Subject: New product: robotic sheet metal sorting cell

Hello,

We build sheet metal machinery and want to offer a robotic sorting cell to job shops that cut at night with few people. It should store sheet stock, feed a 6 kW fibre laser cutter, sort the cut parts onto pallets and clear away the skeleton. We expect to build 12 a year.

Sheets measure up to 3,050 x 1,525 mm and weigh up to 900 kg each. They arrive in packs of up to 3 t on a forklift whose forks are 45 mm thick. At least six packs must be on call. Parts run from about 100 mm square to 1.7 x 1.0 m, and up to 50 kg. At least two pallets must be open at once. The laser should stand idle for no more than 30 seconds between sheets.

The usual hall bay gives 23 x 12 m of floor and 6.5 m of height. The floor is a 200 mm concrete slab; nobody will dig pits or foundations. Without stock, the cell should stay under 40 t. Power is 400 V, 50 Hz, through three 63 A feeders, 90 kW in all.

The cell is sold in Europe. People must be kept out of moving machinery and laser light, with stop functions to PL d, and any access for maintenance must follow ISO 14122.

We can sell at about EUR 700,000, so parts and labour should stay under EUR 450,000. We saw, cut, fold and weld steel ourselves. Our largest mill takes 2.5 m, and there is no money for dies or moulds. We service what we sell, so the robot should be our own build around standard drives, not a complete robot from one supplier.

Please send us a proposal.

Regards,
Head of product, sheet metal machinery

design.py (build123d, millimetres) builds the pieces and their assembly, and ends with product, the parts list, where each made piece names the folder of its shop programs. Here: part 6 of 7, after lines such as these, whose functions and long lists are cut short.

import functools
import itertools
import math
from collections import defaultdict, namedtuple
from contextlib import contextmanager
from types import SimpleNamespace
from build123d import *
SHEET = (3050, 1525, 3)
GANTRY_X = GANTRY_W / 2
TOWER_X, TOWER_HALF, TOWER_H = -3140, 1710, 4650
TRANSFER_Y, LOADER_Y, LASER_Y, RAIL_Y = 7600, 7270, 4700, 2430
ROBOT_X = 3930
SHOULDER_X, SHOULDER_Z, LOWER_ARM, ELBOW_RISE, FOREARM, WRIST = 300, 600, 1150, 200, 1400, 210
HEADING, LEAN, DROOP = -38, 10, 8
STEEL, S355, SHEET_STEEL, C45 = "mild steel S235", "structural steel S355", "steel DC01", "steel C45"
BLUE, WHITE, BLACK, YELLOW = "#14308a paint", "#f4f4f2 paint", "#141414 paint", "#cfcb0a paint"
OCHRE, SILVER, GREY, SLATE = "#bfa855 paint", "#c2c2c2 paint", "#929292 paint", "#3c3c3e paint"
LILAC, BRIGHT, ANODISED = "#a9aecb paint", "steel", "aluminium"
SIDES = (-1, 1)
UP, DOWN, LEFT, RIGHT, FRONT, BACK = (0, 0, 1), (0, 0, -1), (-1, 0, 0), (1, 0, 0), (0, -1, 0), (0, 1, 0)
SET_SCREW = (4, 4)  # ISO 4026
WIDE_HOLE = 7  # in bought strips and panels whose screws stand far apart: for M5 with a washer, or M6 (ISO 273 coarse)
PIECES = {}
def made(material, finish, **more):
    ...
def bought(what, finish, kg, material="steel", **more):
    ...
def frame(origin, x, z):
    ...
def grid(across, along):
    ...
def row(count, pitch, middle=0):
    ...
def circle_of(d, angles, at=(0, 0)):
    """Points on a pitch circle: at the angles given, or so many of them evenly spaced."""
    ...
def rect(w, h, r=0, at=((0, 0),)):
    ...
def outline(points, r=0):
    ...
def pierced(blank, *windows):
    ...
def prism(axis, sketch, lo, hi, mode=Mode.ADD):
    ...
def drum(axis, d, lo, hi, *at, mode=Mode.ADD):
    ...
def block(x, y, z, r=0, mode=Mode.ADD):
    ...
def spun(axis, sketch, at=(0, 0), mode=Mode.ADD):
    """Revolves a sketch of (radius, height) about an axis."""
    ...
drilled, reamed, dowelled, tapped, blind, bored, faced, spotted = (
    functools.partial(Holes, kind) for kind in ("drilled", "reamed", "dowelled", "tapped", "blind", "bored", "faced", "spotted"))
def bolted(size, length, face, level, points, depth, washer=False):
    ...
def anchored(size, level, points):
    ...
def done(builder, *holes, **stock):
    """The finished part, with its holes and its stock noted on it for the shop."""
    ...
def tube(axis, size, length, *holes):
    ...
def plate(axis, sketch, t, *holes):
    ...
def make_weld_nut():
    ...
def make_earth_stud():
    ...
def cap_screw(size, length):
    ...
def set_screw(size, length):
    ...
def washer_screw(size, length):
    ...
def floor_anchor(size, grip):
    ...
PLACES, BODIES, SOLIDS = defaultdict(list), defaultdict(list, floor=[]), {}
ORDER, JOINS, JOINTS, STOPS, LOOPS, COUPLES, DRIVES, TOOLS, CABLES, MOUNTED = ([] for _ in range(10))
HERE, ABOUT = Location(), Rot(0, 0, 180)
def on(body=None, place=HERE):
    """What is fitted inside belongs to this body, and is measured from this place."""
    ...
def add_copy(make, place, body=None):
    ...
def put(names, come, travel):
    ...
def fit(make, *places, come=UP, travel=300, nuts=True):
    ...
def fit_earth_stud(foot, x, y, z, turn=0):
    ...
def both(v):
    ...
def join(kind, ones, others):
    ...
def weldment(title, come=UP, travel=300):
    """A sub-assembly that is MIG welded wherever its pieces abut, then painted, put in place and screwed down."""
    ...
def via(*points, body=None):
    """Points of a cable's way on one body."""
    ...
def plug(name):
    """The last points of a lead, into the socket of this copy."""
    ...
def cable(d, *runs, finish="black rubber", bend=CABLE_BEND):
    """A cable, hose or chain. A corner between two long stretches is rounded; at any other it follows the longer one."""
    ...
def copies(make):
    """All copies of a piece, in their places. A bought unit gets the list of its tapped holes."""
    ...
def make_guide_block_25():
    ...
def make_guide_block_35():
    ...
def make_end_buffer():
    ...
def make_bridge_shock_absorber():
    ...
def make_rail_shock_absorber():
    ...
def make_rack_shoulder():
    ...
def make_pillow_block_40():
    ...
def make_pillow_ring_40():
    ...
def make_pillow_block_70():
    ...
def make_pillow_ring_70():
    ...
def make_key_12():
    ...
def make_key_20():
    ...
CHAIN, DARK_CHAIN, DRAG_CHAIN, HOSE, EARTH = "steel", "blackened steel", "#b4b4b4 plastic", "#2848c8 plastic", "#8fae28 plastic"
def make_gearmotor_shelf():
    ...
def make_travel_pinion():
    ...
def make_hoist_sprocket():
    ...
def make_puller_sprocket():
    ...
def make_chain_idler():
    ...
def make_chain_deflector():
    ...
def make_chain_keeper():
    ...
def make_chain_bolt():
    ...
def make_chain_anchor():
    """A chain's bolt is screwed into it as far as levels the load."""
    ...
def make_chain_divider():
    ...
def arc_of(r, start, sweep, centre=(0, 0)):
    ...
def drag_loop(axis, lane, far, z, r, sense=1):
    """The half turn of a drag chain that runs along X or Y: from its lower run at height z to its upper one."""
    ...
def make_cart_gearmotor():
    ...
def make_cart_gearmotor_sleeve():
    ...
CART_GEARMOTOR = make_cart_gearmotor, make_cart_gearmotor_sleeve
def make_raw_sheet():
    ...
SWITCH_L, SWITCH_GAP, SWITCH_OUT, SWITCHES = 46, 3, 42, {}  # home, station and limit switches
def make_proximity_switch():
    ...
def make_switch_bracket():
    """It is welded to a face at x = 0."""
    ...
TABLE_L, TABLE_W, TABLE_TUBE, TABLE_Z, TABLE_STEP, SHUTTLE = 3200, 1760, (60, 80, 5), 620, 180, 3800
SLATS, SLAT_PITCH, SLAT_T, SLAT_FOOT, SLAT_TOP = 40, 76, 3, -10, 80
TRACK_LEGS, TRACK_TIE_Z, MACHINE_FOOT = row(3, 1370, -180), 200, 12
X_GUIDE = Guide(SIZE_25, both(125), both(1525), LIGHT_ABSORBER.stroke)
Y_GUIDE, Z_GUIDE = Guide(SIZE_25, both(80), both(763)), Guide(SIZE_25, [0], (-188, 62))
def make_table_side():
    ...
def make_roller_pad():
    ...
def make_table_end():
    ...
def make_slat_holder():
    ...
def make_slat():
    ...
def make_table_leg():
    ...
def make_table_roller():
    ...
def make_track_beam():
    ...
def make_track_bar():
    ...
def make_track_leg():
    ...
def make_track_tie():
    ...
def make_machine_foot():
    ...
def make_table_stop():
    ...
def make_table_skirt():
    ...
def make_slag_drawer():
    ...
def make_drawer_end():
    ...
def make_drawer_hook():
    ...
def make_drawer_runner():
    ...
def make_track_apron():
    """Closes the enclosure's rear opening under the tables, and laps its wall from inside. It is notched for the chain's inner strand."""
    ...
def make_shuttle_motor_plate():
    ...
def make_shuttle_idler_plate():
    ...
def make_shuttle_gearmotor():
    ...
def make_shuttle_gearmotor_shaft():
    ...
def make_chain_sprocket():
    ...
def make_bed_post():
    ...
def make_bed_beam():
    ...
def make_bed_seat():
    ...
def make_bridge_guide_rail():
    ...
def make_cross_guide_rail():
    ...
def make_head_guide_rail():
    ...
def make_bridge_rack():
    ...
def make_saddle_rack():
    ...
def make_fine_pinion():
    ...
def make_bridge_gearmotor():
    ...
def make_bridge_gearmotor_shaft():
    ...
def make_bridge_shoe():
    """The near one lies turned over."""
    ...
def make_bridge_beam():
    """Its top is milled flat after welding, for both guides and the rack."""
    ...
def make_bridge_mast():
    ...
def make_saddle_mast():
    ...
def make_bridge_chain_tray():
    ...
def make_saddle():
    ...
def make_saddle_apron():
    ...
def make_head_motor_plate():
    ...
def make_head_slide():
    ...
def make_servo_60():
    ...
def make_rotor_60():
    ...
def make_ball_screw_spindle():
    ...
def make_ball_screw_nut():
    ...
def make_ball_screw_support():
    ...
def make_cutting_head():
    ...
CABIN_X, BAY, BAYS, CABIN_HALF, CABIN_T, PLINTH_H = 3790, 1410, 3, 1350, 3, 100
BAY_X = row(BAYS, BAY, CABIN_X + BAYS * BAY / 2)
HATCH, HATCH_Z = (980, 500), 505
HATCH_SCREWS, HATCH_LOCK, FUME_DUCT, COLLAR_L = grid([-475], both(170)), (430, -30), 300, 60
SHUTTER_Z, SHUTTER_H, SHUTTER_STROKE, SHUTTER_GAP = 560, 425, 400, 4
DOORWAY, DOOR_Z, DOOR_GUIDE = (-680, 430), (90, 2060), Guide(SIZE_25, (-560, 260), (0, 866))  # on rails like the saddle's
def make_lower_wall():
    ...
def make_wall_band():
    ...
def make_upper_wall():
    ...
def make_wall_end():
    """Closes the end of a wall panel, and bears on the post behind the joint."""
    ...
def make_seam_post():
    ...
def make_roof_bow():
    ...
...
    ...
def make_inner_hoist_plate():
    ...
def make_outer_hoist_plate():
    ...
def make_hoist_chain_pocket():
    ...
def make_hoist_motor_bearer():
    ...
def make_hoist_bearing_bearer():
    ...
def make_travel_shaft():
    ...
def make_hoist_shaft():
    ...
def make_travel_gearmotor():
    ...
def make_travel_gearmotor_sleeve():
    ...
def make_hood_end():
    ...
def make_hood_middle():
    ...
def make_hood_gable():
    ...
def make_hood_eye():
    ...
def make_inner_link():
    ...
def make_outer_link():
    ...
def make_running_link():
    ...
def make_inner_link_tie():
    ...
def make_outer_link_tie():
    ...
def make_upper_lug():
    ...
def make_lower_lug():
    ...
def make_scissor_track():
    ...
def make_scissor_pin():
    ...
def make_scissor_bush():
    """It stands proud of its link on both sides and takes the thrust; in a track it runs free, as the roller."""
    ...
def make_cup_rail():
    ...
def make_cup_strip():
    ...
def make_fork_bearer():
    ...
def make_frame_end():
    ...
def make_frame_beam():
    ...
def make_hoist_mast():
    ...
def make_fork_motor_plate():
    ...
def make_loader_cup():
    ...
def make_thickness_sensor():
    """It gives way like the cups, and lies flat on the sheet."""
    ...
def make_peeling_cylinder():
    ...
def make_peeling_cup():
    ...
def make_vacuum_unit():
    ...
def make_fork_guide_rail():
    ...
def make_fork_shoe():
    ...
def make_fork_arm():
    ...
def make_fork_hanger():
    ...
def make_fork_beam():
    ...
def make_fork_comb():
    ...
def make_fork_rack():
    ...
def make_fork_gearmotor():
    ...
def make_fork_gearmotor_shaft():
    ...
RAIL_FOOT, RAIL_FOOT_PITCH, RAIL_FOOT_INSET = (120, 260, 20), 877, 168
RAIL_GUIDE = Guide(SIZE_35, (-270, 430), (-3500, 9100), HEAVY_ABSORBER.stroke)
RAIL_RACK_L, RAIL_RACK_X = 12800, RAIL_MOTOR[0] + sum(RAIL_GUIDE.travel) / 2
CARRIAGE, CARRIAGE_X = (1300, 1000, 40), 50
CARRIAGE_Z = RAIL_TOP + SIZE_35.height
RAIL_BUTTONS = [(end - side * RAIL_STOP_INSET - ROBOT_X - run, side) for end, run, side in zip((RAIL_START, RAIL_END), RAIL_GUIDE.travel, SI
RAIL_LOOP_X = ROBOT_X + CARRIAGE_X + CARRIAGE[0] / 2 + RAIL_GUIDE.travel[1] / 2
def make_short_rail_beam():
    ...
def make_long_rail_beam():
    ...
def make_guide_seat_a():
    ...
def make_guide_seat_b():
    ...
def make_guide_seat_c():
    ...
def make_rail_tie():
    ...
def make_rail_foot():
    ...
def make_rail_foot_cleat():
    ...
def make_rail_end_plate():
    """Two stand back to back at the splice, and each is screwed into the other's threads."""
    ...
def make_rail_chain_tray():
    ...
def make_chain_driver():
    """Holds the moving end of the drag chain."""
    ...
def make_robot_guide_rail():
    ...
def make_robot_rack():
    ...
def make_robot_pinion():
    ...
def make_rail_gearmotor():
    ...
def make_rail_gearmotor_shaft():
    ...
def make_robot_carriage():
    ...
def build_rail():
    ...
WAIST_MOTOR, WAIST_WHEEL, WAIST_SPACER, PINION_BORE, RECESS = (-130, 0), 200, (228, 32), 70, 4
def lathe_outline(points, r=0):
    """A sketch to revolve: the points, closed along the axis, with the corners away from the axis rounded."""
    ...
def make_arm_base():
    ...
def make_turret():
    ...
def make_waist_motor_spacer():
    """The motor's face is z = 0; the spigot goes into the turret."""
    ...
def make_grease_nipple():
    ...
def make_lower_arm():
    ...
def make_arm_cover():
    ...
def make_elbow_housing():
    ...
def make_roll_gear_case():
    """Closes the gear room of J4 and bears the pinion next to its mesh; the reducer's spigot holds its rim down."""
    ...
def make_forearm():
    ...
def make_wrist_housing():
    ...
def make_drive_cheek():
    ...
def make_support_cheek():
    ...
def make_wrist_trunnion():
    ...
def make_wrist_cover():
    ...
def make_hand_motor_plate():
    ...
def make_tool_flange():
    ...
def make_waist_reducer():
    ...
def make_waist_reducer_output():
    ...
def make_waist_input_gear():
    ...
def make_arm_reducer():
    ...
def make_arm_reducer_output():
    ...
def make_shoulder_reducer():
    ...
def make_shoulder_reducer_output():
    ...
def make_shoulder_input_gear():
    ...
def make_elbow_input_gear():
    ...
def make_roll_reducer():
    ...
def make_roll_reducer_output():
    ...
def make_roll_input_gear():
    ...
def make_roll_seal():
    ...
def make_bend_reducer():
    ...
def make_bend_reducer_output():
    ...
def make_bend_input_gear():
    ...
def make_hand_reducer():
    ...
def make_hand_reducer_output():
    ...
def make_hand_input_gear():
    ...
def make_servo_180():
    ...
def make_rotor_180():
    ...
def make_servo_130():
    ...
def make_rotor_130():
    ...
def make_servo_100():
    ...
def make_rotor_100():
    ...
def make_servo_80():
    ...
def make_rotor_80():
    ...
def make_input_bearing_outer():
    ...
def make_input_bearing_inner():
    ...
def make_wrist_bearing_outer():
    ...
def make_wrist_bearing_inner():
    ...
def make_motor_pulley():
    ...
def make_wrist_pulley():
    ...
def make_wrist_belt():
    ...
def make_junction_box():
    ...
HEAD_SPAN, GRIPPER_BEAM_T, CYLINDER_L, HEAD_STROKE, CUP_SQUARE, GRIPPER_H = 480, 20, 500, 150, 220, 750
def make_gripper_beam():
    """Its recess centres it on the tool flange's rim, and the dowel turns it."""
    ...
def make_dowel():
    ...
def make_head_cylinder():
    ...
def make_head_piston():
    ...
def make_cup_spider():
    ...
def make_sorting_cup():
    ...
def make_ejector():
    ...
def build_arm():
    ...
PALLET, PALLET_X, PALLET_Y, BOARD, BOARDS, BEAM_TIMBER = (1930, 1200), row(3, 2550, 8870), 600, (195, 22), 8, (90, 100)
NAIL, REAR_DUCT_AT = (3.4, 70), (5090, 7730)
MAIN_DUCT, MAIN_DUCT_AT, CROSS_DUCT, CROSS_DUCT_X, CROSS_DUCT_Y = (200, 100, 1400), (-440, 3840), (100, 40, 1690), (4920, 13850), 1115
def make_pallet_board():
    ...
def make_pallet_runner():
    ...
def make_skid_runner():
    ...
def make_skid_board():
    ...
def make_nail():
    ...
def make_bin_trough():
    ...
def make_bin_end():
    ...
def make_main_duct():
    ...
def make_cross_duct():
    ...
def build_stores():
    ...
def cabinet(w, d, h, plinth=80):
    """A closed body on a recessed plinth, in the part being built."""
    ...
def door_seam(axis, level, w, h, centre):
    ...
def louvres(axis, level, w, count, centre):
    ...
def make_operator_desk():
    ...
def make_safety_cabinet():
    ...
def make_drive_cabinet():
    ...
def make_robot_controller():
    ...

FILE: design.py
@bought("isolating transformer 400 V 15 kVA in its case", LILAC, 110)
def make_transformer():
    with BuildPart() as p:
        cabinet(420, 300, 720, 40)
        louvres("X", 210, 200, 5, (0, 450))
        return done(p)


@bought("fibre laser source 6 kW with the laser's CNC and drives, 400 V 40 A", WHITE, 420)
def make_laser_source():
    with BuildPart() as p:
        cabinet(1220, 750, 1700)
        for x in both(295):
            door_seam("Y", -375, 570, 1540, (x, 890))
        door_seam("X", 610, 680, 1540, (0, 890))
        return done(p, tapped(8, "+X", 610, grid(both(200), [780]), 20))


@bought("cutting gas regulator panel with valves 24 V, on a bracket", "#6f7498 paint", 22)
def make_gas_panel():
    with BuildPart() as p:
        block((0, 6), both(240), (-60, 140))
        block((0, 620), both(240), (70, 140))
        drum("Z", 70, 140, 200, *grid(row(3, 150, 360), [0]))
        return done(p, bolted(8, 20, "+X", 6, grid(both(200), [0]), 6))


def cooled_cabinet(w, d, h, terminal_box=False):
    with BuildPart() as p:
        cabinet(w, d, h, 40)
        louvres("X", w / 2, d - 140, 14, (0, 440))
        door_seam("Y", -d / 2, w - 80, h - 140, (0, h / 2 + 20))
        door_seam("X", w / 2, d - 80, h - 140, (0, h / 2 + 20))
        drum("Z", 130, h - 40, h, *grid(row(3, 170, -80 * terminal_box), [0]), mode=Mode.SUBTRACT)
        if terminal_box:
            block((180, 340), (-150, 30), (h, h + 160), 8)
        return done(p)


@bought("voltage stabiliser 400 V 50 kVA with main switch and breakers", WHITE, 210)
def make_stabiliser():
    return cooled_cabinet(720, 500, 1000, terminal_box=True)


@bought("two-circuit water chiller 400 V 7 kW", WHITE, 170)
def make_chiller():
    return cooled_cabinet(750, 550, 1480)


@bought("cartridge dust collector 400 V 5.5 kW", "#8b8681 paint", 380)
def make_dust_collector():
    with BuildPart() as p:
        cabinet(920, 950, 1900, 30)
        prism("Z", pierced(rect(940, 970), rect(900, 930)), 820, 840, Mode.SUBTRACT)
        drum("Z", 330, 1600, 1900, mode=Mode.SUBTRACT)
        drum("Y", 380, -520, -475, (0, 520))
        drum("Y", 300, -520, -200, (0, 520), mode=Mode.SUBTRACT)
        block((400, 460), (-400, 60), (1380, 1640), mode=Mode.SUBTRACT)
        door_seam("X", 460, 330, 190, (0, 990))
        return done(p)


DUST_COLLECTOR_AT, COMPRESSOR_AT, RECEIVER_AT = (6200, 9135), (7800, 9330), (9830, 9160)
COMPRESSOR = "screw compressor 400 V 15 kW that cuts out at 1.4 MPa, with dryer, safety valve and twin vessels 1.6 MPa, on a skid"


@bought(COMPRESSOR, "#94938a paint", 520)
def make_compressor():
    with BuildPart() as p:
        block(both(520), (-480, -280), (0, 900), 50)
        block((-500, 380), (-300, 480), (0, 860))
        block((380, 660), (80, 540), (0, 760), 15)
        block((380, 520), (-300, 100), (0, 110))
        drum("Z", 90, 110, 700, *grid([440], row(3, 115, -100)))
        block(both(390), (-490, -465), (130, 820), mode=Mode.SUBTRACT)
        drum("X", 340, 640, 660, (310, 400), mode=Mode.SUBTRACT)
        louvres("Z", 900, 800, 3, (0, -380))
        return done(p)


@bought(COMPRESSOR, LILAC, 330)
def make_twin_vessel():
    with BuildPart() as p:
        for y, r, half in ((-70, 300, 1000), (400, 215, 850)):
            spun("X", lathe_outline([(r, 100 - half), (r, 100 + half)], 0.75 * r), (y, r + 90))
            for x in both(half - 0.8 * r):
                drum("X", 2 * r + 14, x + 90, x + 110, (y, r + 90))
        for x in (-350, 250):
            block(row(2, 120, x), (-260, 470), (0, 12))
            block(row(2, 80, x), (-170, 380), (0, 200))
        for x in (-400, 600):
            block(row(2, 150, x), (-260, 440), (700, 790), 20)
            drum("Z", 80, 450, 700, (x, -190), (x, 370))
        for d, lo, hi in ((50, 0, 50), (100, 50, 66)):
            drum("Y", d, -360 - lo, -360 - hi, (100, 390))
            drum("X", d, 1090 + lo, 1090 + hi, (-70, 390))
        return done(p)


@bought("upright air receiver 600 l, 1.6 MPa, with gauge, drain and a safety valve set to 1.55 MPa", "#9a9cb4 paint", 250)
def make_air_receiver():
    with BuildSketch() as shell:
        with BuildLine():
            EllipticalCenterArc((0, 590), 400, 280, start_angle=-90, arc_size=90)
            Line((400, 590), (400, 1400))
            CenterArc((0, 1400), 400, 0, 90)
            Line((0, 1800), (0, 310))
        make_face()
    legs = circle_of(640, (-30, 90, 210))
    with BuildPart() as p:
        spun("Z", shell.sketch)
        for z in (600, 1375):
            drum("Z", 812, z, z + 15)
        prism("Z", rect(80, 80, 10, legs), 0, 520)
        prism("Z", rect(140, 140, 10, legs), 0, 12)
        # safety valve and gauge at the back
        drum("Y", 30, 200, 400, (-200, 1250), (-200, 1050))
        drum("Z", 45, 1225, 1360, (-200, 400))
        drum("Y", 100, 390, 425, (-200, 1050))
        return done(p)


FORKLIFT, FORKLIFT_AT = "counterbalance forklift 2.5 t, LPG", (-3990, 0)
TYRES, RIM_D = ((-430, 520), (910, 680)), 290


@bought(FORKLIFT, "#b08a1e paint", 2500, prop=True)
def make_forklift_body():
    with BuildPart() as p:
        prism("X", outline([(-950, 200), (1080, 200), (1080, 760), (480, 560), (330, 1000), (-950, 1000)]), *both(520))
        prism("Z", rect(1040, 2600, 330, [(0, 350)]), 0, 1100, Mode.INTERSECT)
        for side, (y, d) in grid(SIDES, TYRES):
            drum("X", d + 80, side * 300, side * 530, (y, d / 2), mode=Mode.SUBTRACT)
        block(both(330), (-960, -860), (600, 780), mode=Mode.SUBTRACT)
        return done(p)


@bought(FORKLIFT, BLACK, 450, prop=True)
def make_forklift_chassis():
    with BuildPart() as p:
        block(both(320), (-800, 1080), (110, 200))
        for side, (y, d) in grid(SIDES, TYRES):
            spun("X", lathe_outline([(d / 2, side * 305), (d / 2, side * 530)], 50), (y, d / 2))
            drum("X", RIM_D, side * 490, side * 530, (y, d / 2), mode=Mode.SUBTRACT)
        # mast, forks and tilt cylinders
        prism("Y", pierced(rect(600, 1720, at=[(0, 960)]), rect(300, 620, at=[(0, 560), (0, 1330)])), 1080, 1270)
        prism("Y", pierced(rect(900, 950, at=[(0, 555)]), rect(130, 480, at=grid(row(5, 170), [750]))), 1270, 1310)
        for x in both(250):
            prism("X", outline([(1310, 60), (2280, 60), (2280, 72), (1350, 105), (1350, 520), (1310, 520)]), x - 50, x + 50)
        drum("Y", 70, 1000, 1080, *grid(both(230), [900]))
        # overhead guard, cowl and seat
        block(both(470), (-480, 330), (1000, 1030))
        block(both(470), (-470, 470), (2040, 2100), 60)
        for side in SIDES:
            block((side * 410, side * 470), (-480, -410), (1000, 2060))
            prism("X", outline([(370, 2060), (440, 2060), (960, 770), (890, 770)]), side * 410, side * 470)
        block(both(470), (760, 1000), (770, 1200))
        prism("X", outline([(-330, 1030), (200, 1030), (200, 1160), (-200, 1160), (-260, 1560), (-380, 1560)], 25), *both(240))
        return done(p)


@bought(FORKLIFT, "#cfc9a8 paint", 14, prop=True)
def make_forklift_rim():
    with BuildPart() as p:
        spun("Z", lathe_outline([(RIM_D / 2, 0), (RIM_D / 2, 38), (RIM_D / 2 - 15, 38), (RIM_D / 2 - 35, 20), (55, 20), (45, 45)]))
        return done(p)


@bought(FORKLIFT, "#b4b4c2 paint", 30, prop=True)
def make_forklift_bottle():
    with BuildPart() as p:
        spun("X", lathe_outline([(155, -380), (155, 380)], 90), (-680, 1175))
        block(both(250), (-760, -600), (1000, 1060))
        return done(p)


def build_services():
    for make, places in ((make_operator_desk, [(-1520, -520)]), (make_safety_cabinet, [(-1470, 260)]), (make_drive_cabinet, [(-1510, 890), (-1510, 1480)]),
                         (make_robot_controller, [(-710, 770)]), (make_transformer, [(-850, 1450)]), (make_laser_source, [(10715, 3780)]),
                         (make_stabiliser, [(12750, 3650)]), (make_chiller, [(13775, 3675)]), (make_dust_collector, [DUST_COLLECTOR_AT]),
                         (make_air_receiver, [RECEIVER_AT])):
        MOUNTED.extend(fit(make, *[Pos(*p) for p in places]))
    fit(make_gas_panel, PLACES["Laser source"][0] * Pos(610, 0, 780), come=RIGHT, travel=50)
    with on(place=Pos(*COMPRESSOR_AT)):
        MOUNTED.append(put([add_copy(make_compressor, HERE), add_copy(make_twin_vessel, Pos(0, 0, 860))], UP, 300)[0])
    parts = (make_forklift_chassis, make_forklift_body, make_forklift_bottle)
    with on(place=Pos(*FORKLIFT_AT)):
        rims = [add_copy(make_forklift_rim, frame((side * 490, y, d / 2), UP, (side, 0, 0))) for side, (y, d) in grid(SIDES, TYRES)]
        MOUNTED.append(put([add_copy(make, HERE) for make in parts] + rims, FRONT, 300)[0])


# ======================================================================================================================
# Fence
# ======================================================================================================================

FENCE_POST, FENCE_H, FENCE_PITCH, FENCE_FOOT = (60, 60, 5), 1950, 800, (80, 170, 8)
PANEL_H, PANEL_Z = 1740, 1030
PANEL_SCREWS = both(700)
# Each run: its first post, then (direction, number of panels)
PALLET_FENCE = (9280, 3240), ((RIGHT, 6), (FRONT, 5), (LEFT, 1))
BACK_FENCE = (4470, 6440), ((BACK, 4), (LEFT, 12), (FRONT, 4))
AISLE_FENCE = (-1150, 6450), ((FRONT, 9), (RIGHT, 1))


@made(STEEL, YELLOW)
def make_fence_post():
    spots, half = [(0, PANEL_Z - FENCE_FOOT[2] + z) for z in PANEL_SCREWS], FENCE_POST[0] / 2
    faces = (("+X", half), ("-X", -half), ("+Y", half), ("-Y", -half))
    return tube("Z", FENCE_POST, FENCE_H, *[tapped(5, face, level, spots, FENCE_POST[2]) for face, level in faces])


@made(S355, BLACK)
def make_fence_foot():
    return plate("Z", rect(*FENCE_FOOT[:2], 8), FENCE_FOOT[2], anchored(10, FENCE_FOOT[2], grid([0], both(65))))


@bought("ribbed end plug for tube 60 x 60 x 5", "#cfcb0a plastic", 0.02, "PA6")
def make_fence_post_plug():
    w, _, wall = FENCE_POST
    with BuildPart() as p:
        prism("Z", rect(w - 2 * wall + 0.06, w - 2 * wall + 0.06, wall / 2 + 0.03), -15, 0)
        prism("Z", rect(w, w, 1.5 * wall), 0, 5)
        return done(p)


def mesh_panel(w, h, screws, size, across, up, wire, fields=1):
    rim, spots, screw = 16, grid([0], screws), (washer_screw if size == 5 else cap_screw)(size, 25)
    pitch = ((w - 2 * rim) / across, (h - 2 * rim) / up)
    with BuildPart() as p:
        prism("Y", pierced(rect(w, h), rect(w - 2 * rim, (h - rim) / fields - rim, at=grid([0], row(fields, (h - rim) / fields)))), -8, 16)
        prism("Y", pierced(rect(w, h), rect(pitch[0] - wire, pitch[1] - wire, at=grid(row(across, pitch[0]), row(up, pitch[1])))), 14, 16)
        return done(p, drilled(WIDE_HOLE, "-X", w / 2 - rim, spots, rim, screw), drilled(WIDE_HOLE, "+X", rim - w / 2, spots, rim, screw))


@bought("framed wire mesh guard panel 740 x 1740", SLATE, 8)
def make_fence_panel():
    return mesh_panel(FENCE_PITCH - FENCE_POST[0], PANEL_H, PANEL_SCREWS, 5, 14, 4, 3, fields=2)


def post_guard(depth, width, span):
    """A sensor on a strap that is screwed to a post's free face; it looks along +X."""
    with BuildPart() as p:
        block((0, 4), both(15), (span[0], PANEL_SCREWS[1] + 15))
        block((0, depth), both(width / 2), span, 4)
        spots = grid([0], PANEL_SCREWS)
        return done(p, drilled(12, "+X", depth, spots, depth - 4), drilled(WIDE_HOLE, "+X", 4, spots, 4, washer_screw(5, 25)),
                    socket=[(depth + 70, 0, span[0] - 110), (depth + 40, 0, span[0] + 10), (depth, 0, span[0] + 25)])


# A light curtain guards the open side along the pallets, and scanners the forklift's side and the gaps beside the laser.
# Both begin at the fence's lower edge, 160 over the floor (ISO 13855: 300 at most)
@bought("safety light curtain 24 V, type 4, range 20 m, sender or receiver", YELLOW, 2.7, "aluminium")
def make_light_curtain():
    return post_guard(32, 34, (-PANEL_H / 2, 670))


@bought("safety laser scanner 24 V, field 5.5 m, on a post strap", YELLOW, 1.7, "aluminium")
def make_area_scanner():
    return post_guard(90, 80, (-PANEL_H / 2, 90 - PANEL_H / 2))


def fit_fence(start, legs):
    ways = [Vector(direction) for direction, count in legs for _ in range(count)]
    posts = list(itertools.accumulate((w * FENCE_PITCH for w in ways), initial=Vector(*start)))
    turns = [Rot(0, 0, 90 * abs(w.Y)) for w in ways]
    tubes = []
    for post, turn in zip(posts, [*turns, turns[-1]]):
        with on("floor", Pos(post) * turn), weldment("fence post"):
            fit(make_fence_foot)
            tubes += fit(make_fence_post, Pos(0, 0, FENCE_FOOT[2]))
    for cap, post in zip(fit(make_fence_post_plug, *[Pos(post) * Pos(0, 0, FENCE_FOOT[2] + FENCE_H) for post in posts], travel=20), tubes):
        join("press", [cap], [post])
    fit(make_fence_panel, *[Pos((a + b) / 2) * Pos(0, 0, PANEL_Z) * turn for a, b, turn in zip(posts, posts[1:], turns)], travel=FENCE_H)


def build_aisle():
    fit_fence(*AISLE_FENCE)


def build_fence():
    fit_fence(*PALLET_FENCE)
    fit_fence(*BACK_FENCE)
    for make, post, facing in ((make_light_curtain, 11, RIGHT), (make_light_curtain, 24, LEFT), (make_area_scanner, 6, LEFT),
                               (make_area_scanner, 12, LEFT), (make_area_scanner, 25, FRONT), (make_area_scanner, 45, FRONT)):
        x, y, _ = SOLIDS[f"Fence post-{post}"][1].position
        fit(make, frame((x, y, PANEL_Z), facing, UP) * Pos(FENCE_POST[0] / 2, 0, 0), come=facing, travel=40)

# ======================================================================================================================
# Cables and hoses between the cabinets and the machines
# ======================================================================================================================

def wire_tower():
    trunk, column = via((-1400, 1770, 200), (-1330, 1950, 50), (-1290, 2200, 14)), TOWER_X + TOWER_HALF
    riser = trunk + via((-1290, 4350, 14), (-1305, 4540, 90), (-1315, 4650, 300))
    with on(place=Pos(TOWER_X, BAY_Y, 0)):
        over = riser + via((1825, -920, 4200), (1830, -975, 4320), (1750, -1010, 4450), (1450, -950, 4600))
        cable(20, over, via((600, -800, 4640), (390, -550, 4580)), plug("Lift gearmotor-1"))
        hanging = riser + via((1825, -920, 4200), (1850, -750, 4380), (1860, -560, 4200)) + via((1860, -520, 450), (1830, -150, 170), (1600, 0, 160), body="lift")
        cable(12, hanging, via((0, 150, 300), (-242, 280, 500), body="lift"), plug("Cart gearmotor-2"))
        cable(5, hanging, via((1450, -150, 380), (1470, -260, 500), body="lift"), plug(SWITCHES["puller home"]))
        latch_y = PULLER_Y + DOG_REACH
        tie_y, lying, raised = PULLER_TIE_AT[0], LIFT_BEAM_TOP + LIFT_LIP[0] + PULLER_CARRIER / 2, PULLER_TIE_AT[1] - (PULLER_TIE[1] + PULLER_CARRIER) / 2
        loop = drag_loop("Y", PULLER_LANE, tie_y + PULLER_GUIDE.travel[0] / 2 - 30, lying, (raised - lying) / 2, -1)
        carrier = via((PULLER_LANE, tie_y + sum(PULLER_GUIDE.travel) / 2, lying), *loop, body="lift") + via((PULLER_LANE, tie_y, raised), body="puller")
        cable(PULLER_CARRIER, carrier, finish=DRAG_CHAIN)
        hanging += via((1400, 250, 250), (1345, 420, 440), (1320, 510, 490), (1265, 530, 470), body="lift") + carrier + via((PULLER_LANE, latch_y - 30, 615), body="puller")
        cable(10, hanging, via((1100, latch_y - 45, 640), (-1200, latch_y - 45, 640), body="puller"), plug("Latch cylinder-1"))
        cable(10, hanging, plug("Latch cylinder-2"))
    for name, z in zip(("lift down", "lift up"), LIFT_GUIDE.travel):
        cable(5, riser, via((column + 115, 4680, LIFT_Z + z - 100)), plug(SWITCHES[name]))
    cable(5, trunk, via((-1290, 4380, 14), (-1480, 4480, 200)), plug(SWITCHES["in-feed home"]))
    trailing = trunk + via((-1600, 2450, 12), (-2000, 2700, 12))
    with on("in-feed cart"):
        trailing += via((-2000, 4450, 12), (-2050, 4590, 120), (-2200, 4590, 440))
        cable(12, trailing, via((-2700, 4700, 490)), plug("Cart gearmotor-3"))
        cable(10, trailing, via((-2500, 4480, 600), (-3050, 4360, 620)), plug("Latch cylinder-3"))
    cable(6, trunk, plug("Area scanner-1"))
    cable(6, trunk, via((-1290, 4380, 6), (-1350, 4510, 6), (-1450, 4510, 6), (-5200, 4510, 6), (-5130, 6150, 6)), plug("Area scanner-4"))
    cable(8, trunk, via((-1290, 4400, 14), (-1310, 4520, 45)), plug("Earth stud-3"), finish=EARTH)
    cable(8, trunk, via((-1290, 2700, 14)), plug("Earth stud-4"), finish=EARTH)


def wire_loader():
    tray, lying = GANTRY_X + TRAY_X, TRAY_Z + 2 + TRAVEL_CARRIER / 2
    arch = via((-200, 230, 30), (-60, 125, 300), (0, 120, 2400), (0, 170, 2950), (0, 165, 3100), (150, 85, ARCH_Z), (tray - 200, 85, ARCH_Z), (tray, 280, 3350), (tray, 600, lying))
    source = via((-1290, 700, 120), (-1130, 500, 20), (-950, 280, 20))
    cable(8, source, via((-400, 0, 30)), plug("Earth stud-5"), finish=EARTH)
    with on("loader", Pos(GANTRY_X, LOADER_Y, 0)):
        loop = drag_loop("Y", TRAY_X, TRAVEL_GUIDE.travel[1] / 2 + 100 - LOADER_BEAM_Y, lying, TRAVEL_BEND)
        carrier = via((TRAY_X, sum(TRAVEL_GUIDE.travel) / 2 - LOADER_BEAM_Y, lying), body="floor") + via(*loop, (TRAY_X, -LOADER_BEAM_Y, loop[-1][2]))
        cable(TRAVEL_CARRIER, carrier, finish=DRAG_CHAIN)
        aboard = arch + carrier + via((1900, -640, 3560))
        chain = aboard + via((1770, -520, 3500), (1750, -250, 3440))
        down, up = -LOADER_BEAM_Y - (LOADER_BEAM[0] + HOIST_CARRIER) / 2, HOIST_MAST_Y - (HOIST_MAST_T + HOIST_CARRIER) / 2
        bight = arc_of((up - down) / 2, 180, 180, ((up + down) / 2, HOIST_MAST_TOP - HOIST_MAST_ARM + HOIST_TRAVEL[0] / 2 - 20))
        hanging = via((HOIST_LANE, down, LOADER_Z + 70)) + via(*[(HOIST_LANE, *p) for p in bight], (HOIST_LANE, up, HOIST_MAST_TOP), body="suction frame")
        cable(HOIST_CARRIER, hanging, finish=DRAG_CHAIN)
        drop = aboard + via((1760, -650, 3490), (1650, -610, 3420)) + hanging
        cable(5, source, chain, via((1560, -300, 3200)), plug(SWITCHES["hoist limit"]))
        cable(20, source, chain, via((1630, -280, 3425), (1500, -330, 3520), (1400, -320, 3560), (1150, -300, 3560), (850, 150, 3500), (600, 370, 3450)), plug("Lift gearmotor-2"))
        cable(16, source, chain, via((1700, -350, 3200), (1400, -850, 3200), (-100, -1020, 3280)), plug("Travel gearmotor-1"))
        with on("suction frame"):
            drop += via((1570, up, 2060), (1500, up, 2060), (1465, up, 1960), (1460, -370, 1850))
            cable(10, source, drop, via((1400, -160, 1850)), plug("Vacuum unit-2"))
            cable(6, source, drop, via((1500, -120, 1350), (1400, -100, 1220)), plug("Thickness sensor-1"))
            across = drop + via((1450, 220, 1800), (1300, 240, 1700), (1100, 300, 1570))
            cable(10, source, across, via((-1050, 300, 1570), (-1180, 0, 1850)), plug("Vacuum unit-1"))
            cable(10, source, across, via((700, -300, 1480), (450, -520, 1490), (400, -610, 1650)), plug("Fork gearmotor-1"))
            cable(10, source, across, via((0, 330, 1490), (-300, 520, 1490), (-390, 610, 1650)), plug("Fork gearmotor-2"))
            cable(5, source, across, via((-700, 300, 1570), (-800, 380, 1520)), plug(SWITCHES["front fork shut"]))
            cable(5, source, across, via((850, -300, 1550), (800, -380, 1520)), plug(SWITCHES["back fork shut"]))
            for k, y in enumerate(CUP_ROWS[::2]):
                cable(8, source, drop, via((1550, 0.9 * y, 1400)), plug(f"Peeling cylinder-{k + 1}"), finish=HOSE)


def wire_air_plant(duct_x, near, far):
    """Two supply leads and the air main run side by side through the main duct, behind the laser and through the rear duct."""
    def lane(k):
        step = 35 * k
        return via((-1320, 1770, 240 + step), (-1190, 1850, 60 + step), (-800, 1690, 50 + step), (-560, 1620, 50 + step), (duct_x + step, near, 50), (duct_x + step, far, 15),
                   (-250, 6640 - step, 15), *[(REAR_DUCT_AT[0] - 35 + step, y - step, 15) for y in (6640, 10020)])

    cable(25, lane(0), via((RECEIVER_AT[0] - 200, 10020, 15), (RECEIVER_AT[0] - 200, 9400, 15), (*RECEIVER_AT, 150), (*RECEIVER_AT, 310)), finish=HOSE)
    cable(22, lane(1), via((COMPRESSOR_AT[0] - 200, 9985, 15), (COMPRESSOR_AT[0], 9900, 120), (COMPRESSOR_AT[0], 9810, 120)))
    cable(14, lane(2), via((DUST_COLLECTOR_AT[0] - 200, 9950, 15), (DUST_COLLECTOR_AT[0], 9750, 120), (DUST_COLLECTOR_AT[0], 9610, 120)))
    cable(6, lane(1)[:-2], via((4330, 6600, 20), (4345, 6300, 30)), plug("Area scanner-3"))
    x, y = BAY_X[1], LASER_Y + CABIN_HALF + CABIN_T + COLLAR_L
    cable(FUME_DUCT, via((x, y, PLINTH_H + HATCH_Z), (x, y + 150, PLINTH_H + HATCH_Z), (x + 100, 7100, 170), (DUST_COLLECTOR_AT[0], 7700, 170),
                         *[(DUST_COLLECTOR_AT[0], DUST_COLLECTOR_AT[1] - out, 520) for out in (670, 520)]), finish="#9a9a9a plastic", bend=400)
    cable(25, via((8400, 9870, 120), (8450, 9940, 60), (8650, 9950, 15), (RECEIVER_AT[0] - 200, 9950, 15), (RECEIVER_AT[0], 9750, 750), (RECEIVER_AT[0], 9560, 800)), finish=HOSE)


def wire_supplies():
    """Mains and cutting gas come up from the hall's floor conduits."""
    for y in (1050, 1250):
        cable(30, via((-1210, y, 15), (-1220, y, 130), (-1290, y, 180)))
    cable(30, via((12750, 3980, 15), (12750, 3970, 130), (12750, 3900, 180)))
    cable(14, via((13110, 3800, 120), (13200, 3800, 30), (13310, 3800, 30), (13400, 3800, 120)))
    cable(12, via((11380, 3980, 6), (11380, 3980, 850)), finish=HOSE)
    cable(12, via((11490, 3780, 920), (11440, 3780, 990), (11325, 3780, 1000)), finish=HOSE)
    cable(12, via((-1290, 1000, 110), (-980, 1000, 110)), finish=HOSE)


def build_cables():
    for stud_on in (("Column foot-6", -1430, 4570, FOOT_T, 180), ("Infeed foot-3", -1470, 2820, 12, 180), ("Gantry foot-1", -170, 0, FOOT_T),
                    ("Rail foot-8", -28, 1925, RAIL_FOOT[2]), ("Machine foot-1", 550, 3605, MACHINE_FOOT), ("Sleeper-5", -540, 7100, SLEEPER_T, 180)):
        fit_earth_stud(*stud_on)
    wire_supplies()
    duct_x, (near, far) = MAIN_DUCT_AT[0], row(2, 3 * MAIN_DUCT[2], MAIN_DUCT_AT[1])
    wire_tower()
    wire_loader()
    wire_air_plant(duct_x, near, far)
    trunk = via((-1350, 1770, 150), (-1200, 1900, 15), (-800, 1720, 15), (-560, 1650, 15))
    ducted = trunk + via((duct_x - 30, near, 15), (duct_x - 30, far, 15), (-300, 6700, 6), (-300, 7020, 6))
    beside = trunk + via((-260, 1660, 8), (-220, 1800, 8))
    under_rail = beside + via((-220, 2600, 8))
    cable(8, beside, via((-170, 1910, 25)), plug("Earth stud-6"), finish=EARTH)
    cable(8, beside, via((-220, 3605, 8), (400, 3605, 20)), plug("Earth stud-7"), finish=EARTH)
    cable(8, ducted, via((-380, 7100, 20)), plug("Earth stud-8"), finish=EARTH)
    cable(6, via((-1270, 150, 120), (-1050, 150, 8), (-950, -600, 8), (-240, -630, 8)), plug("Light curtain-1"))
    cable(6, under_rail, via((CROSS_DUCT_X[1], 2600, 8), (CROSS_DUCT_X[1], -620, 8), (13180, -640, 8)), plug("Light curtain-2"))
    cable(6, under_rail, via((8950, 2600, 8), (8950, 3000, 8), (8980, 3150, 25)), plug("Area scanner-2"))
    cable(10, under_rail, via((9700, 2600, 8), (9700, 3600, 8), (10000, 3600, 40), (10105, 3600, 150)), finish=HOSE)
    carrier = via((-800, 7300, 29)) + via(*drag_loop("X", 7300, -3850, 29, 100, -1), (CART_X, 7300, 229), (CART_X + 30, 7300, CART_DECK), body="transfer cart")
    cable(30, carrier, finish=DRAG_CHAIN)
    cable(10, ducted, via((-330, 7200, 70), (-450, 7290, 60)), carrier, via((-3200, 7500, 280), (-3800, 7750, 200), body="transfer cart"), plug("Cart gearmotor-1"))
    cable(5, ducted[:-1], via((-400, 6820, 6), (-4050, 6820, 6)), plug(SWITCHES["cart in tower"]))
    cable(5, ducted[:-1], via((-200, 6820, 6), (3280, 6820, 6)), plug(SWITCHES["cart at loader"]))
    cable(5, beside, via((-220, 3870, 8), (300, 3870, 30), (380, 3870, 480)), plug(SWITCHES["table out"]))
    cable(12, via((-1520, -230, 150), (-1500, 0, 150)))
    cable(16, via((-1500, 520, 150), (-1500, 600, 150)))
    cable(20, via((-1290, 1450, 110), (-1060, 1450, 110)))
    cable(20, via((-850, 1300, 150), (-850, 1165, 150)))
    cable(24, via((12390, 3700, 120), (12150, 3700, 14), (11560, 3700, 14), (11325, 3700, 120)))
    for y in (4020, 4060):
        cable(22, via((13400, y - 160, 150), (13250, y, 14), (11560, y, 14), (11325, y, 150)), finish=HOSE)


# ======================================================================================================================
# The cell at work
# ======================================================================================================================

def arm_pose(heading, reach, z):
    """Joint values that hold the gripper upright and square to the rail, with its cups at this reach and height."""
    out, up = reach - SHOULDER_X, z + GRIPPER_H - RECESS + WRIST - SHOULDER_Z - CARRIAGE_Z - CARRIAGE[2]
    span, upper = math.hypot(out, up), math.hypot(FOREARM, ELBOW_RISE)
    lower = math.atan2(up, out) + math.acos((span ** 2 + LOWER_ARM ** 2 - upper ** 2) / (2 * span * LOWER_ARM))
    fore = math.atan2(up - LOWER_ARM * math.sin(lower), out - LOWER_ARM * math.cos(lower)) - math.atan2(ELBOW_RISE, FOREARM)
    lean, pitch = round(math.degrees(lower) - 90 + LEAN, 1), round(math.degrees(fore) + DROOP, 1)
    return {"J1": heading - HEADING, "J2": lean, "J3": round(pitch - lean, 1), "J5": pitch, "J6": heading - HEADING}


def heads(out):
    return {"left head": out, "right head": out}


def forks(shut):
    return {"front fork": shut, "back fork": shut}


def peelers(up):
    return {"front peeler": up, "back peeler": up}


def latches(up):
    return {"left latch": up, "right latch": up, "in-feed latch": up}


TABLE_TOP, CARRY = TABLE_Z + SLAT_TOP + 2 * SHEET[2], (1650, 1190)
SHELF_GRIP = SHELF_Y - (CASSETTE[1] - CASSETTE_TUBE[0]) / 2 - BAY_Y - PULLER_Y - DOG_REACH
SHOW = [{"move": move, "seconds": seconds} for seconds, move in (
    (1.0, {**arm_pose(HEADING, *CARRY), "rail": 1900 - ROBOT_X, "transfer": CART_TRAVEL[1], "travel": TRANSFER_Y - LOADER_Y, "cut X": 600, "cut Y": 400}),
    (0.8, {**arm_pose(90, *CARRY), "hoist": LIFT_LEVEL + CASSETTE_H + SHEET[2] - CUP_Z, "lift": SHELVES[2] - LIFT_LEVEL, "cut X": -600}),
    (0.6, {**arm_pose(90, 2500, TABLE_TOP + HEAD_STROKE), **heads(HEAD_STROKE), **peelers(PEEL_STROKE), "hoist": 500, "puller": SHELF_GRIP, "cut Y": -400}),
    (0.5, {**arm_pose(90, *CARRY), "J4": 15, **heads(0), **latches(LATCH_STROKE), "in-feed": INFEED_GUIDE.travel[0], "cut X": 0, "cut Y": 0, "cut Z": 50}),
    (0.9, {**arm_pose(-90, *CARRY), "J4": 0, **latches(0), **peelers(0)}),
    (0.9, {"rail": PALLET_X[0] - ROBOT_X, "travel": LASER_Y - LOADER_Y, "in-feed": 0, "puller": 0}),
    (0.6, {**arm_pose(-90, RAIL_Y - PALLET_Y, BEAM_TIMBER[1] + BOARD[1] + 2 * SHEET[2] + HEAD_STROKE), **heads(HEAD_STROKE), "hoist": TABLE_TOP - CUP_Z}),
    (0.5, {**arm_pose(-90, *CARRY), **heads(0), "hoist": 500, "shutter": SHUTTER_STROKE}),
    (1.0, {"rail": 0, "lift": 0, "lower table": SHUTTLE, **forks(FORK_STROKE)}))]


if __name__ == "__main__":
    build_laser()
    build_rail()
    build_arm()
    build_transfer()
    build_aisle()
    build_tower()
    build_infeed()
    build_gantry()
    build_stores()
    build_fence()
    build_ladder()
    build_services()
    build_cables()

    assembly = Compound(children=[
        *copies(make_machine_foot),  # Machine foot
        *copies(make_track_leg),  # Track leg
        *copies(make_track_tie),  # Track tie
        *copies(make_drawer_runner),  # Drawer runner
        *copies(make_track_beam),  # Track beam
        *copies(make_track_bar),  # Track bar
        *copies(make_table_stop),  # Table stop
        *copies(make_shuttle_idler_plate),  # Shuttle idler plate
        *copies(make_switch_bracket),  # Switch bracket
        *copies(make_track_apron),  # Track apron
        *copies(make_table_skirt),  # Table skirt
        *copies(make_proximity_switch),  # Proximity switch
        *copies(make_slag_drawer),  # Slag drawer
        *copies(make_drawer_end),  # Drawer end
        *copies(make_drawer_hook),  # Drawer hook
        *copies(make_shuttle_motor_plate),  # Shuttle motor plate
        *copies(make_bed_post),  # Bed post
        *copies(make_bed_beam),  # Bed beam
        *copies(make_bed_seat),  # Bed seat
        *copies(make_table_side),  # Table side
        *copies(make_table_end),  # Table end
        *copies(make_roller_pad),  # Roller pad
        *copies(make_slat_holder),  # Slat holder
        *copies(make_table_roller),  # Table roller
        *copies(make_slat),  # Slat
        *copies(make_table_leg),  # Table leg
        *copies(make_raw_sheet),  # Raw sheet
        *copies(make_shuttle_gearmotor),  # Shuttle gearmotor
        *copies(make_shuttle_gearmotor_shaft),  # Shuttle gearmotor shaft
        *copies(make_chain_sprocket),  # Chain sprocket
        *copies(make_chain_idler),  # Chain idler
        *copies(make_bridge_guide_rail),  # Bridge guide rail
        *copies(make_guide_block_25),  # Guide block 25
        *copies(make_end_buffer),  # End buffer
        *copies(make_bridge_rack),  # Bridge rack
        *copies(make_bridge_shock_absorber),  # Bridge shock absorber
        *copies(make_bridge_shoe),  # Bridge shoe
        *copies(make_bridge_beam),  # Bridge beam
        *copies(make_bridge_mast),  # Bridge mast
        *copies(make_bridge_chain_tray),  # Bridge chain tray
        *copies(make_bridge_gearmotor),  # Bridge gearmotor
        *copies(make_bridge_gearmotor_shaft),  # Bridge gearmotor shaft
        *copies(make_fine_pinion),  # Fine pinion
        *copies(make_cross_guide_rail),  # Cross guide rail
        *copies(make_saddle_rack),  # Saddle rack
        *copies(make_saddle),  # Saddle
        *copies(make_saddle_apron),  # Saddle apron
        *copies(make_head_motor_plate),  # Head motor plate
        *copies(make_saddle_mast),  # Saddle mast
        *copies(make_head_guide_rail),  # Head guide rail
        *copies(make_ball_screw_support),  # Ball screw support
        *copies(make_servo_60),  # Servo 60
        *copies(make_rotor_60),  # Rotor 60
        *copies(make_ball_screw_spindle),  # Ball screw spindle
        *copies(make_ball_screw_nut),  # Ball screw nut
        *copies(make_head_slide),  # Head slide
        *copies(make_cutting_head),  # Cutting head
        *copies(make_earth_stud),  # Earth stud
        *copies(make_plinth),  # Plinth
        *copies(make_weld_nut),  # Weld nut
        *copies(make_rear_wall),  # Rear wall
        *copies(make_seam_post),  # Seam post
        *copies(make_roof_bow),  # Roof bow
        *copies(make_drag_chain_tray),  # Drag chain tray
        *copies(make_shutter_cylinder),  # Shutter cylinder
        *copies(make_shutter_piston),  # Shutter piston
        *copies(make_shutter),  # Shutter
        *copies(make_shutter_seal),  # Shutter seal
        *copies(make_portal_sill),  # Portal sill
        *copies(make_front_wall),  # Front wall
        *copies(make_left_pillar),  # Left pillar
        *copies(make_console_pillar),  # Console pillar
        *copies(make_door_header),  # Door header
        *copies(make_portal_roof),  # Portal roof
        *copies(make_door_seal),  # Door seal
        *copies(make_door_switch),  # Door switch
        *copies(make_laser_console),  # Laser console
        *copies(make_status_lamp),  # Status lamp
        *copies(make_sliding_door),  # Sliding door
        *copies(make_door_tongue),  # Door tongue
        *copies(make_door_window),  # Door window
        *copies(make_door_light),  # Door light
        *copies(make_hatch_latch),  # Hatch latch
        *copies(make_lower_wall),  # Lower wall
        *copies(make_wall_band),  # Wall band
        *copies(make_upper_wall),  # Upper wall
        *copies(make_wall_end),  # Wall end
        *copies(make_service_hatch),  # Service hatch
        *copies(make_extraction_hatch),  # Extraction hatch
        *copies(make_duct_collar),  # Duct collar
        *copies(make_plain_roof),  # Plain roof
        *copies(make_vented_roof),  # Vented roof
        *copies(make_roof_ventilator),  # Roof ventilator
        *copies(make_short_rail_beam),  # Short rail beam
        *copies(make_rail_tie),  # Rail tie
        *copies(make_rail_end_plate),  # Rail end plate
        *copies(make_rail_foot),  # Rail foot
        *copies(make_rail_foot_cleat),  # Rail foot cleat
        *copies(make_guide_seat_a),  # Guide seat a
        *copies(make_guide_seat_b),  # Guide seat b
        *copies(make_rail_chain_tray),  # Rail chain tray
        *copies(make_long_rail_beam),  # Long rail beam
        *copies(make_guide_seat_c),  # Guide seat c
        *copies(make_robot_guide_rail),  # Robot guide rail
        *copies(make_guide_block_35),  # Guide block 35
        *copies(make_robot_rack),  # Robot rack
        *copies(make_robot_carriage),  # Robot carriage
        *copies(make_rail_shock_absorber),  # Rail shock absorber
        *copies(make_chain_driver),  # Chain driver
        *copies(make_rail_gearmotor),  # Rail gearmotor
        *copies(make_rail_gearmotor_shaft),  # Rail gearmotor shaft
        *copies(make_robot_pinion),  # Robot pinion
        *copies(make_dowel),  # Dowel
        *copies(make_arm_base),  # Arm base
        *copies(make_waist_reducer),  # Waist reducer
        *copies(make_waist_reducer_output),  # Waist reducer output
        *copies(make_turret),  # Turret
        *copies(make_grease_nipple),  # Grease nipple
        *copies(make_waist_motor_spacer),  # Waist motor spacer
        *copies(make_servo_180),  # Servo 180
        *copies(make_rotor_180),  # Rotor 180
        *copies(make_waist_input_gear),  # Waist input gear
        *copies(make_shoulder_reducer),  # Shoulder reducer
        *copies(make_shoulder_reducer_output),  # Shoulder reducer output
        *copies(make_shoulder_input_gear),  # Shoulder input gear
        *copies(make_lower_arm),  # Lower arm
        *copies(make_elbow_housing),  # Elbow housing
        *copies(make_arm_reducer),  # Arm reducer
        *copies(make_arm_reducer_output),  # Arm reducer output
        *copies(make_arm_cover),  # Arm cover
        *copies(make_servo_130),  # Servo 130
        *copies(make_rotor_130),  # Rotor 130
        *copies(make_elbow_input_gear),  # Elbow input gear
        *copies(make_roll_gear_case),  # Roll gear case
        *copies(make_roll_seal),  # Roll seal
        *copies(make_forearm),  # Forearm
        *copies(make_roll_reducer),  # Roll reducer
        *copies(make_roll_reducer_output),  # Roll reducer output
        *copies(make_servo_100),  # Servo 100
        *copies(make_rotor_100),  # Rotor 100
        *copies(make_roll_input_gear),  # Roll input gear
        *copies(make_input_bearing_outer),  # Input bearing outer
        *copies(make_input_bearing_inner),  # Input bearing inner
        *copies(make_junction_box),  # Junction box
        *copies(make_drive_cheek),  # Drive cheek
        *copies(make_bend_reducer),  # Bend reducer
        *copies(make_bend_reducer_output),  # Bend reducer output
        *copies(make_bend_input_gear),  # Bend input gear
        *copies(make_wrist_pulley),  # Wrist pulley
        *copies(make_motor_pulley),  # Motor pulley
        *copies(make_wrist_belt),  # Wrist belt
        *copies(make_wrist_housing),  # Wrist housing
        *copies(make_wrist_bearing_outer),  # Wrist bearing outer
        *copies(make_wrist_bearing_inner),  # Wrist bearing inner
        *copies(make_support_cheek),  # Support cheek
        *copies(make_wrist_trunnion),  # Wrist trunnion
        *copies(make_wrist_cover),  # Wrist cover
        *copies(make_hand_motor_plate),  # Hand motor plate
        *copies(make_servo_80),  # Servo 80
        *copies(make_rotor_80),  # Rotor 80
        *copies(make_hand_input_gear),  # Hand input gear
        *copies(make_hand_reducer),  # Hand reducer
        *copies(make_hand_reducer_output),  # Hand reducer output
        *copies(make_tool_flange),  # Tool flange
        *copies(make_gripper_beam),  # Gripper beam
        *copies(make_ejector),  # Ejector
        *copies(make_head_cylinder),  # Head cylinder
        *copies(make_head_piston),  # Head piston
        *copies(make_cup_spider),  # Cup spider
        *copies(make_sorting_cup),  # Sorting cup
        *copies(make_sleeper),  # Sleeper
        *copies(make_floor_rail),  # Floor rail
        *copies(make_cart_chain_tray),  # Cart chain tray
        *copies(make_stop_block),  # Stop block
        *copies(make_cart_beam),  # Cart beam
        *copies(make_cart_motor_bearer),  # Cart motor bearer
        *copies(make_bearing_pad),  # Bearing pad
        *copies(make_cart_bulkhead),  # Cart bulkhead
        *copies(make_cart_post),  # Cart post
        *copies(make_cart_stringer),  # Cart stringer
        *copies(make_cart_runner),  # Cart runner
        *copies(make_cart_gearmotor),  # Cart gearmotor
        *copies(make_cart_gearmotor_sleeve),  # Cart gearmotor sleeve
        *copies(make_cart_axle),  # Cart axle
        *copies(make_key_12),  # Key 12
        *copies(make_pillow_block_40),  # Pillow block 40
        *copies(make_pillow_ring_40),  # Pillow ring 40
        *copies(make_cart_wheel),  # Cart wheel
        *copies(make_axle_coupling),  # Axle coupling
        *copies(make_cassette_beam),  # Cassette beam
        *copies(make_cassette_rib),  # Cassette rib
        *copies(make_cassette_end_rib),  # Cassette end rib
        *copies(make_cassette_skid),  # Cassette skid
        *copies(make_fence_foot),  # Fence foot
        *copies(make_fence_post),  # Fence post
        *copies(make_fence_post_plug),  # Fence post plug
        *copies(make_fence_panel),  # Fence panel
        *copies(make_column_foot),  # Column foot
        *copies(make_back_column),  # Back column
        *copies(make_foot_gusset),  # Foot gusset
        *copies(make_column_flange),  # Column flange
        *copies(make_tower_beam),  # Tower beam
        *copies(make_tower_tie),  # Tower tie
        *copies(make_side_stile),  # Side stile
        *copies(make_side_rail),  # Side rail
        *copies(make_side_top_beam),  # Side top beam
        *copies(make_side_post),  # Side post
        *copies(make_shelf_runner),  # Shelf runner
        *copies(make_lift_column),  # Lift column
        *copies(make_column_pad),  # Column pad
        *copies(make_shelf_tie),  # Shelf tie
        *copies(make_side_screen),  # Side screen
        *copies(make_stored_sheet),  # Stored sheet
        *copies(make_lift_guide_rail),  # Lift guide rail
        *copies(make_lift_cheek),  # Lift cheek
        *copies(make_chain_anchor),  # Chain anchor
        *copies(make_lift_beam),  # Lift beam
        *copies(make_lift_shoe),  # Lift shoe
        *copies(make_lift_runner),  # Lift runner
        *copies(make_lift_lip),  # Lift lip
        *copies(make_puller_bearing_stool),  # Puller bearing stool
        *copies(make_lift_shim),  # Lift shim
        *copies(make_chain_bolt),  # Chain bolt
        *copies(make_puller_guide_rail),  # Puller guide rail
        *copies(make_puller_shaft),  # Puller shaft
        *copies(make_puller_sprocket),  # Puller sprocket
        *copies(make_puller_dog),  # Puller dog
        *copies(make_puller_tie),  # Puller tie
        *copies(make_puller_lug),  # Puller lug
        *copies(make_latch_cylinder),  # Latch cylinder
        *copies(make_latch_rod),  # Latch rod
        *copies(make_inner_lift_plate),  # Inner lift plate
        *copies(make_lift_chain_pocket),  # Lift chain pocket
        *copies(make_chain_divider),  # Chain divider
        *copies(make_outer_lift_plate),  # Outer lift plate
        *copies(make_deflector_pad),  # Deflector pad
        *copies(make_chain_keeper),  # Chain keeper
        *copies(make_chain_deflector),  # Chain deflector
        *copies(make_head_flange),  # Head flange
        *copies(make_head_beam),  # Head beam
        *copies(make_beam_cap),  # Beam cap

        *copies(make_head_joist),  # Head joist
        *copies(make_hoist_motor_bearer),  # Hoist motor bearer
        *copies(make_hoist_bearing_bearer),  # Hoist bearing bearer
        *copies(make_front_deck_plate),  # Front deck plate
        *copies(make_deck_hatch),  # Deck hatch
        *copies(make_deck_tread),  # Deck tread
        *copies(make_deck_strip),  # Deck strip
        *copies(make_railing_post),  # Railing post
        *copies(make_handrail),  # Handrail
        *copies(make_toe_board),  # Toe board
        *copies(make_handrail_plug),  # Handrail plug
        *copies(make_lift_gearmotor),  # Lift gearmotor
        *copies(make_lift_gearmotor_sleeve),  # Lift gearmotor sleeve
        *copies(make_lift_shaft),  # Lift shaft
        *copies(make_key_20),  # Key 20
        *copies(make_pillow_block_70),  # Pillow block 70
        *copies(make_pillow_ring_70),  # Pillow ring 70
        *copies(make_hoist_sprocket),  # Hoist sprocket
        *copies(make_rear_deck_plate),  # Rear deck plate
        *copies(make_deck_step),  # Deck step
        *copies(make_left_corner_rail),  # Left corner rail
        *copies(make_left_corner_board),  # Left corner board
        *copies(make_right_corner_rail),  # Right corner rail
        *copies(make_right_corner_board),  # Right corner board
        *copies(make_infeed_foot),  # Infeed foot
        *copies(make_infeed_leg),  # Infeed leg
        *copies(make_infeed_seat),  # Infeed seat
        *copies(make_rack_shoulder),  # Rack shoulder
        *copies(make_infeed_beam),  # Infeed beam
        *copies(make_infeed_tie),  # Infeed tie
        *copies(make_infeed_wear_strip),  # Infeed wear strip
        *copies(make_infeed_guide_horn),  # Infeed guide horn
        *copies(make_infeed_guide_rail),  # Infeed guide rail
        *copies(make_infeed_rack),  # Infeed rack
        *copies(make_infeed_truck),  # Infeed truck
        *copies(make_infeed_cart_beam),  # Infeed cart beam
        *copies(make_infeed_dog),  # Infeed dog
        *copies(make_gearmotor_shelf),  # Gearmotor shelf
        *copies(make_infeed_shaft),  # Infeed shaft
        *copies(make_travel_pinion),  # Travel pinion
        *copies(make_gantry_foot),  # Gantry foot
        *copies(make_gantry_column),  # Gantry column
        *copies(make_haunch_side),  # Haunch side
        *copies(make_haunch_back),  # Haunch back
        *copies(make_corbel_gusset),  # Corbel gusset
        *copies(make_corbel),  # Corbel
        *copies(make_runway_beam),  # Runway beam
        *copies(make_front_runway_seat),  # Front runway seat
        *copies(make_back_runway_seat),  # Back runway seat
        *copies(make_runway_cap),  # Runway cap
        *copies(make_runway_sole),  # Runway sole
        *copies(make_travel_guide_rail),  # Travel guide rail
        *copies(make_tray_bracket),  # Tray bracket
        *copies(make_travel_rack),  # Travel rack
        *copies(make_arch_beam),  # Arch beam
        *copies(make_arch_knee),  # Arch knee
        *copies(make_arch_leg),  # Arch leg
        *copies(make_loader_truck),  # Loader truck
        *copies(make_loader_beam),  # Loader beam
        *copies(make_inner_hoist_plate),  # Inner hoist plate
        *copies(make_hoist_chain_pocket),  # Hoist chain pocket
        *copies(make_outer_hoist_plate),  # Outer hoist plate
        *copies(make_upper_lug),  # Upper lug
        *copies(make_scissor_track),  # Scissor track
        *copies(make_scissor_bush),  # Scissor bush
        *copies(make_travel_gearmotor),  # Travel gearmotor
        *copies(make_travel_gearmotor_sleeve),  # Travel gearmotor sleeve
        *copies(make_travel_shaft),  # Travel shaft
        *copies(make_hoist_shaft),  # Hoist shaft
        *copies(make_hood_middle),  # Hood middle
        *copies(make_hood_eye),  # Hood eye
        *copies(make_hood_end),  # Hood end
        *copies(make_hood_gable),  # Hood gable
        *copies(make_inner_link_tie),  # Inner link tie
        *copies(make_inner_link),  # Inner link
        *copies(make_scissor_pin),  # Scissor pin
        *copies(make_outer_link_tie),  # Outer link tie
        *copies(make_running_link),  # Running link
        *copies(make_outer_link),  # Outer link
        *copies(make_cup_rail),  # Cup rail
        *copies(make_cup_strip),  # Cup strip
        *copies(make_fork_bearer),  # Fork bearer
        *copies(make_frame_end),  # Frame end
        *copies(make_frame_beam),  # Frame beam
        *copies(make_hoist_mast),  # Hoist mast
        *copies(make_fork_motor_plate),  # Fork motor plate
        *copies(make_lower_lug),  # Lower lug
        *copies(make_loader_cup),  # Loader cup
        *copies(make_thickness_sensor),  # Thickness sensor
        *copies(make_peeling_cylinder),  # Peeling cylinder
        *copies(make_peeling_cup),  # Peeling cup
        *copies(make_vacuum_unit),  # Vacuum unit
        *copies(make_fork_guide_rail),  # Fork guide rail
        *copies(make_fork_comb),  # Fork comb
        *copies(make_fork_beam),  # Fork beam
        *copies(make_fork_hanger),  # Fork hanger
        *copies(make_fork_arm),  # Fork arm
        *copies(make_fork_shoe),  # Fork shoe
        *copies(make_fork_rack),  # Fork rack
        *copies(make_fork_gearmotor),  # Fork gearmotor
        *copies(make_fork_gearmotor_shaft),  # Fork gearmotor shaft
        *copies(make_pallet_runner),  # Pallet runner
        *copies(make_pallet_board),  # Pallet board
        *copies(make_nail),  # Nail
        *copies(make_skid_runner),  # Skid runner
        *copies(make_skid_board),  # Skid board
        *copies(make_bin_trough),  # Bin trough
        *copies(make_bin_end),  # Bin end
        *copies(make_main_duct),  # Main duct
        *copies(make_cross_duct),  # Cross duct
        *copies(make_light_curtain),  # Light curtain
        *copies(make_area_scanner),  # Area scanner
        *copies(make_ladder_stile),  # Ladder stile
        *copies(make_ladder_rung),  # Ladder rung
        *copies(make_cage_hoop),  # Cage hoop
        *copies(make_top_hoop),  # Top hoop
        *copies(make_cage_strap),  # Cage strap
        *copies(make_ladder_stay),  # Ladder stay
        *copies(make_operator_desk),  # Operator desk
        *copies(make_safety_cabinet),  # Safety cabinet
        *copies(make_drive_cabinet),  # Drive cabinet
        *copies(make_robot_controller),  # Robot controller
        *copies(make_transformer),  # Transformer
        *copies(make_laser_source),  # Laser source
        *copies(make_stabiliser),  # Stabiliser
        *copies(make_chiller),  # Chiller
        *copies(make_dust_collector),  # Dust collector
        *copies(make_air_receiver),  # Air receiver
        *copies(make_gas_panel),  # Gas panel
        *copies(make_compressor),  # Compressor
        *copies(make_twin_vessel),  # Twin vessel
        *copies(make_forklift_rim),  # Forklift rim
        *copies(make_forklift_chassis),  # Forklift chassis
        *copies(make_forklift_body),  # Forklift body
        *copies(make_forklift_bottle),  # Forklift bottle
        *copies(cap_screw(6, 12)),  # Screw M6x12
        *copies(cap_screw(6, 25)),  # Screw M6x25
        *copies(cap_screw(6, 50)),  # Screw M6x50
        *copies(cap_screw(8, 20)),  # Screw M8x20
        *copies(cap_screw(8, 30)),  # Screw M8x30
        *copies(cap_screw(8, 35)),  # Screw M8x35
        *copies(cap_screw(8, 55)),  # Screw M8x55
        *copies(cap_screw(10, 35)),  # Screw M10x35
        *copies(cap_screw(10, 55)),  # Screw M10x55
        *copies(cap_screw(12, 30)),  # Screw M12x30
        *copies(cap_screw(12, 45)),  # Screw M12x45
        *copies(cap_screw(16, 70)),  # Screw M16x70
        *copies(cap_screw(16, 160)),  # Screw M16x160
        *copies(cap_screw(20, 70)),  # Screw M20x70
        *copies(set_screw(*SET_SCREW)),  # Set screw M4x4
        *copies(washer_screw(5, 25)),  # Washer screw M5x25
        *copies(washer_screw(8, 25)),  # Washer screw M8x25
        *copies(washer_screw(10, 35)),  # Washer screw M10x35
        *copies(washer_screw(16, 40)),  # Washer screw M16x40
        *copies(washer_screw(16, 50)),  # Washer screw M16x50
        *copies(floor_anchor(10, 3)),  # Floor anchor 10x3
        *copies(floor_anchor(10, 8)),  # Floor anchor 10x8
        *copies(floor_anchor(16, 12)),  # Floor anchor 16x12
        *copies(floor_anchor(20, 20)),  # Floor anchor 20x20
    ])

    product = {
        "name": "Robotic sheet metal sorting cell",
        "yearly": 12,

        "pieces": {name: entry for name, entry in PIECES.items() if name in PLACES},
        "bodies": dict(BODIES),
        "joins": JOINS,
        "joints": JOINTS,
        "stops": STOPS,
        "loops": LOOPS,
        "couples": COUPLES,
        "drives": DRIVES,
        "tools": TOOLS,
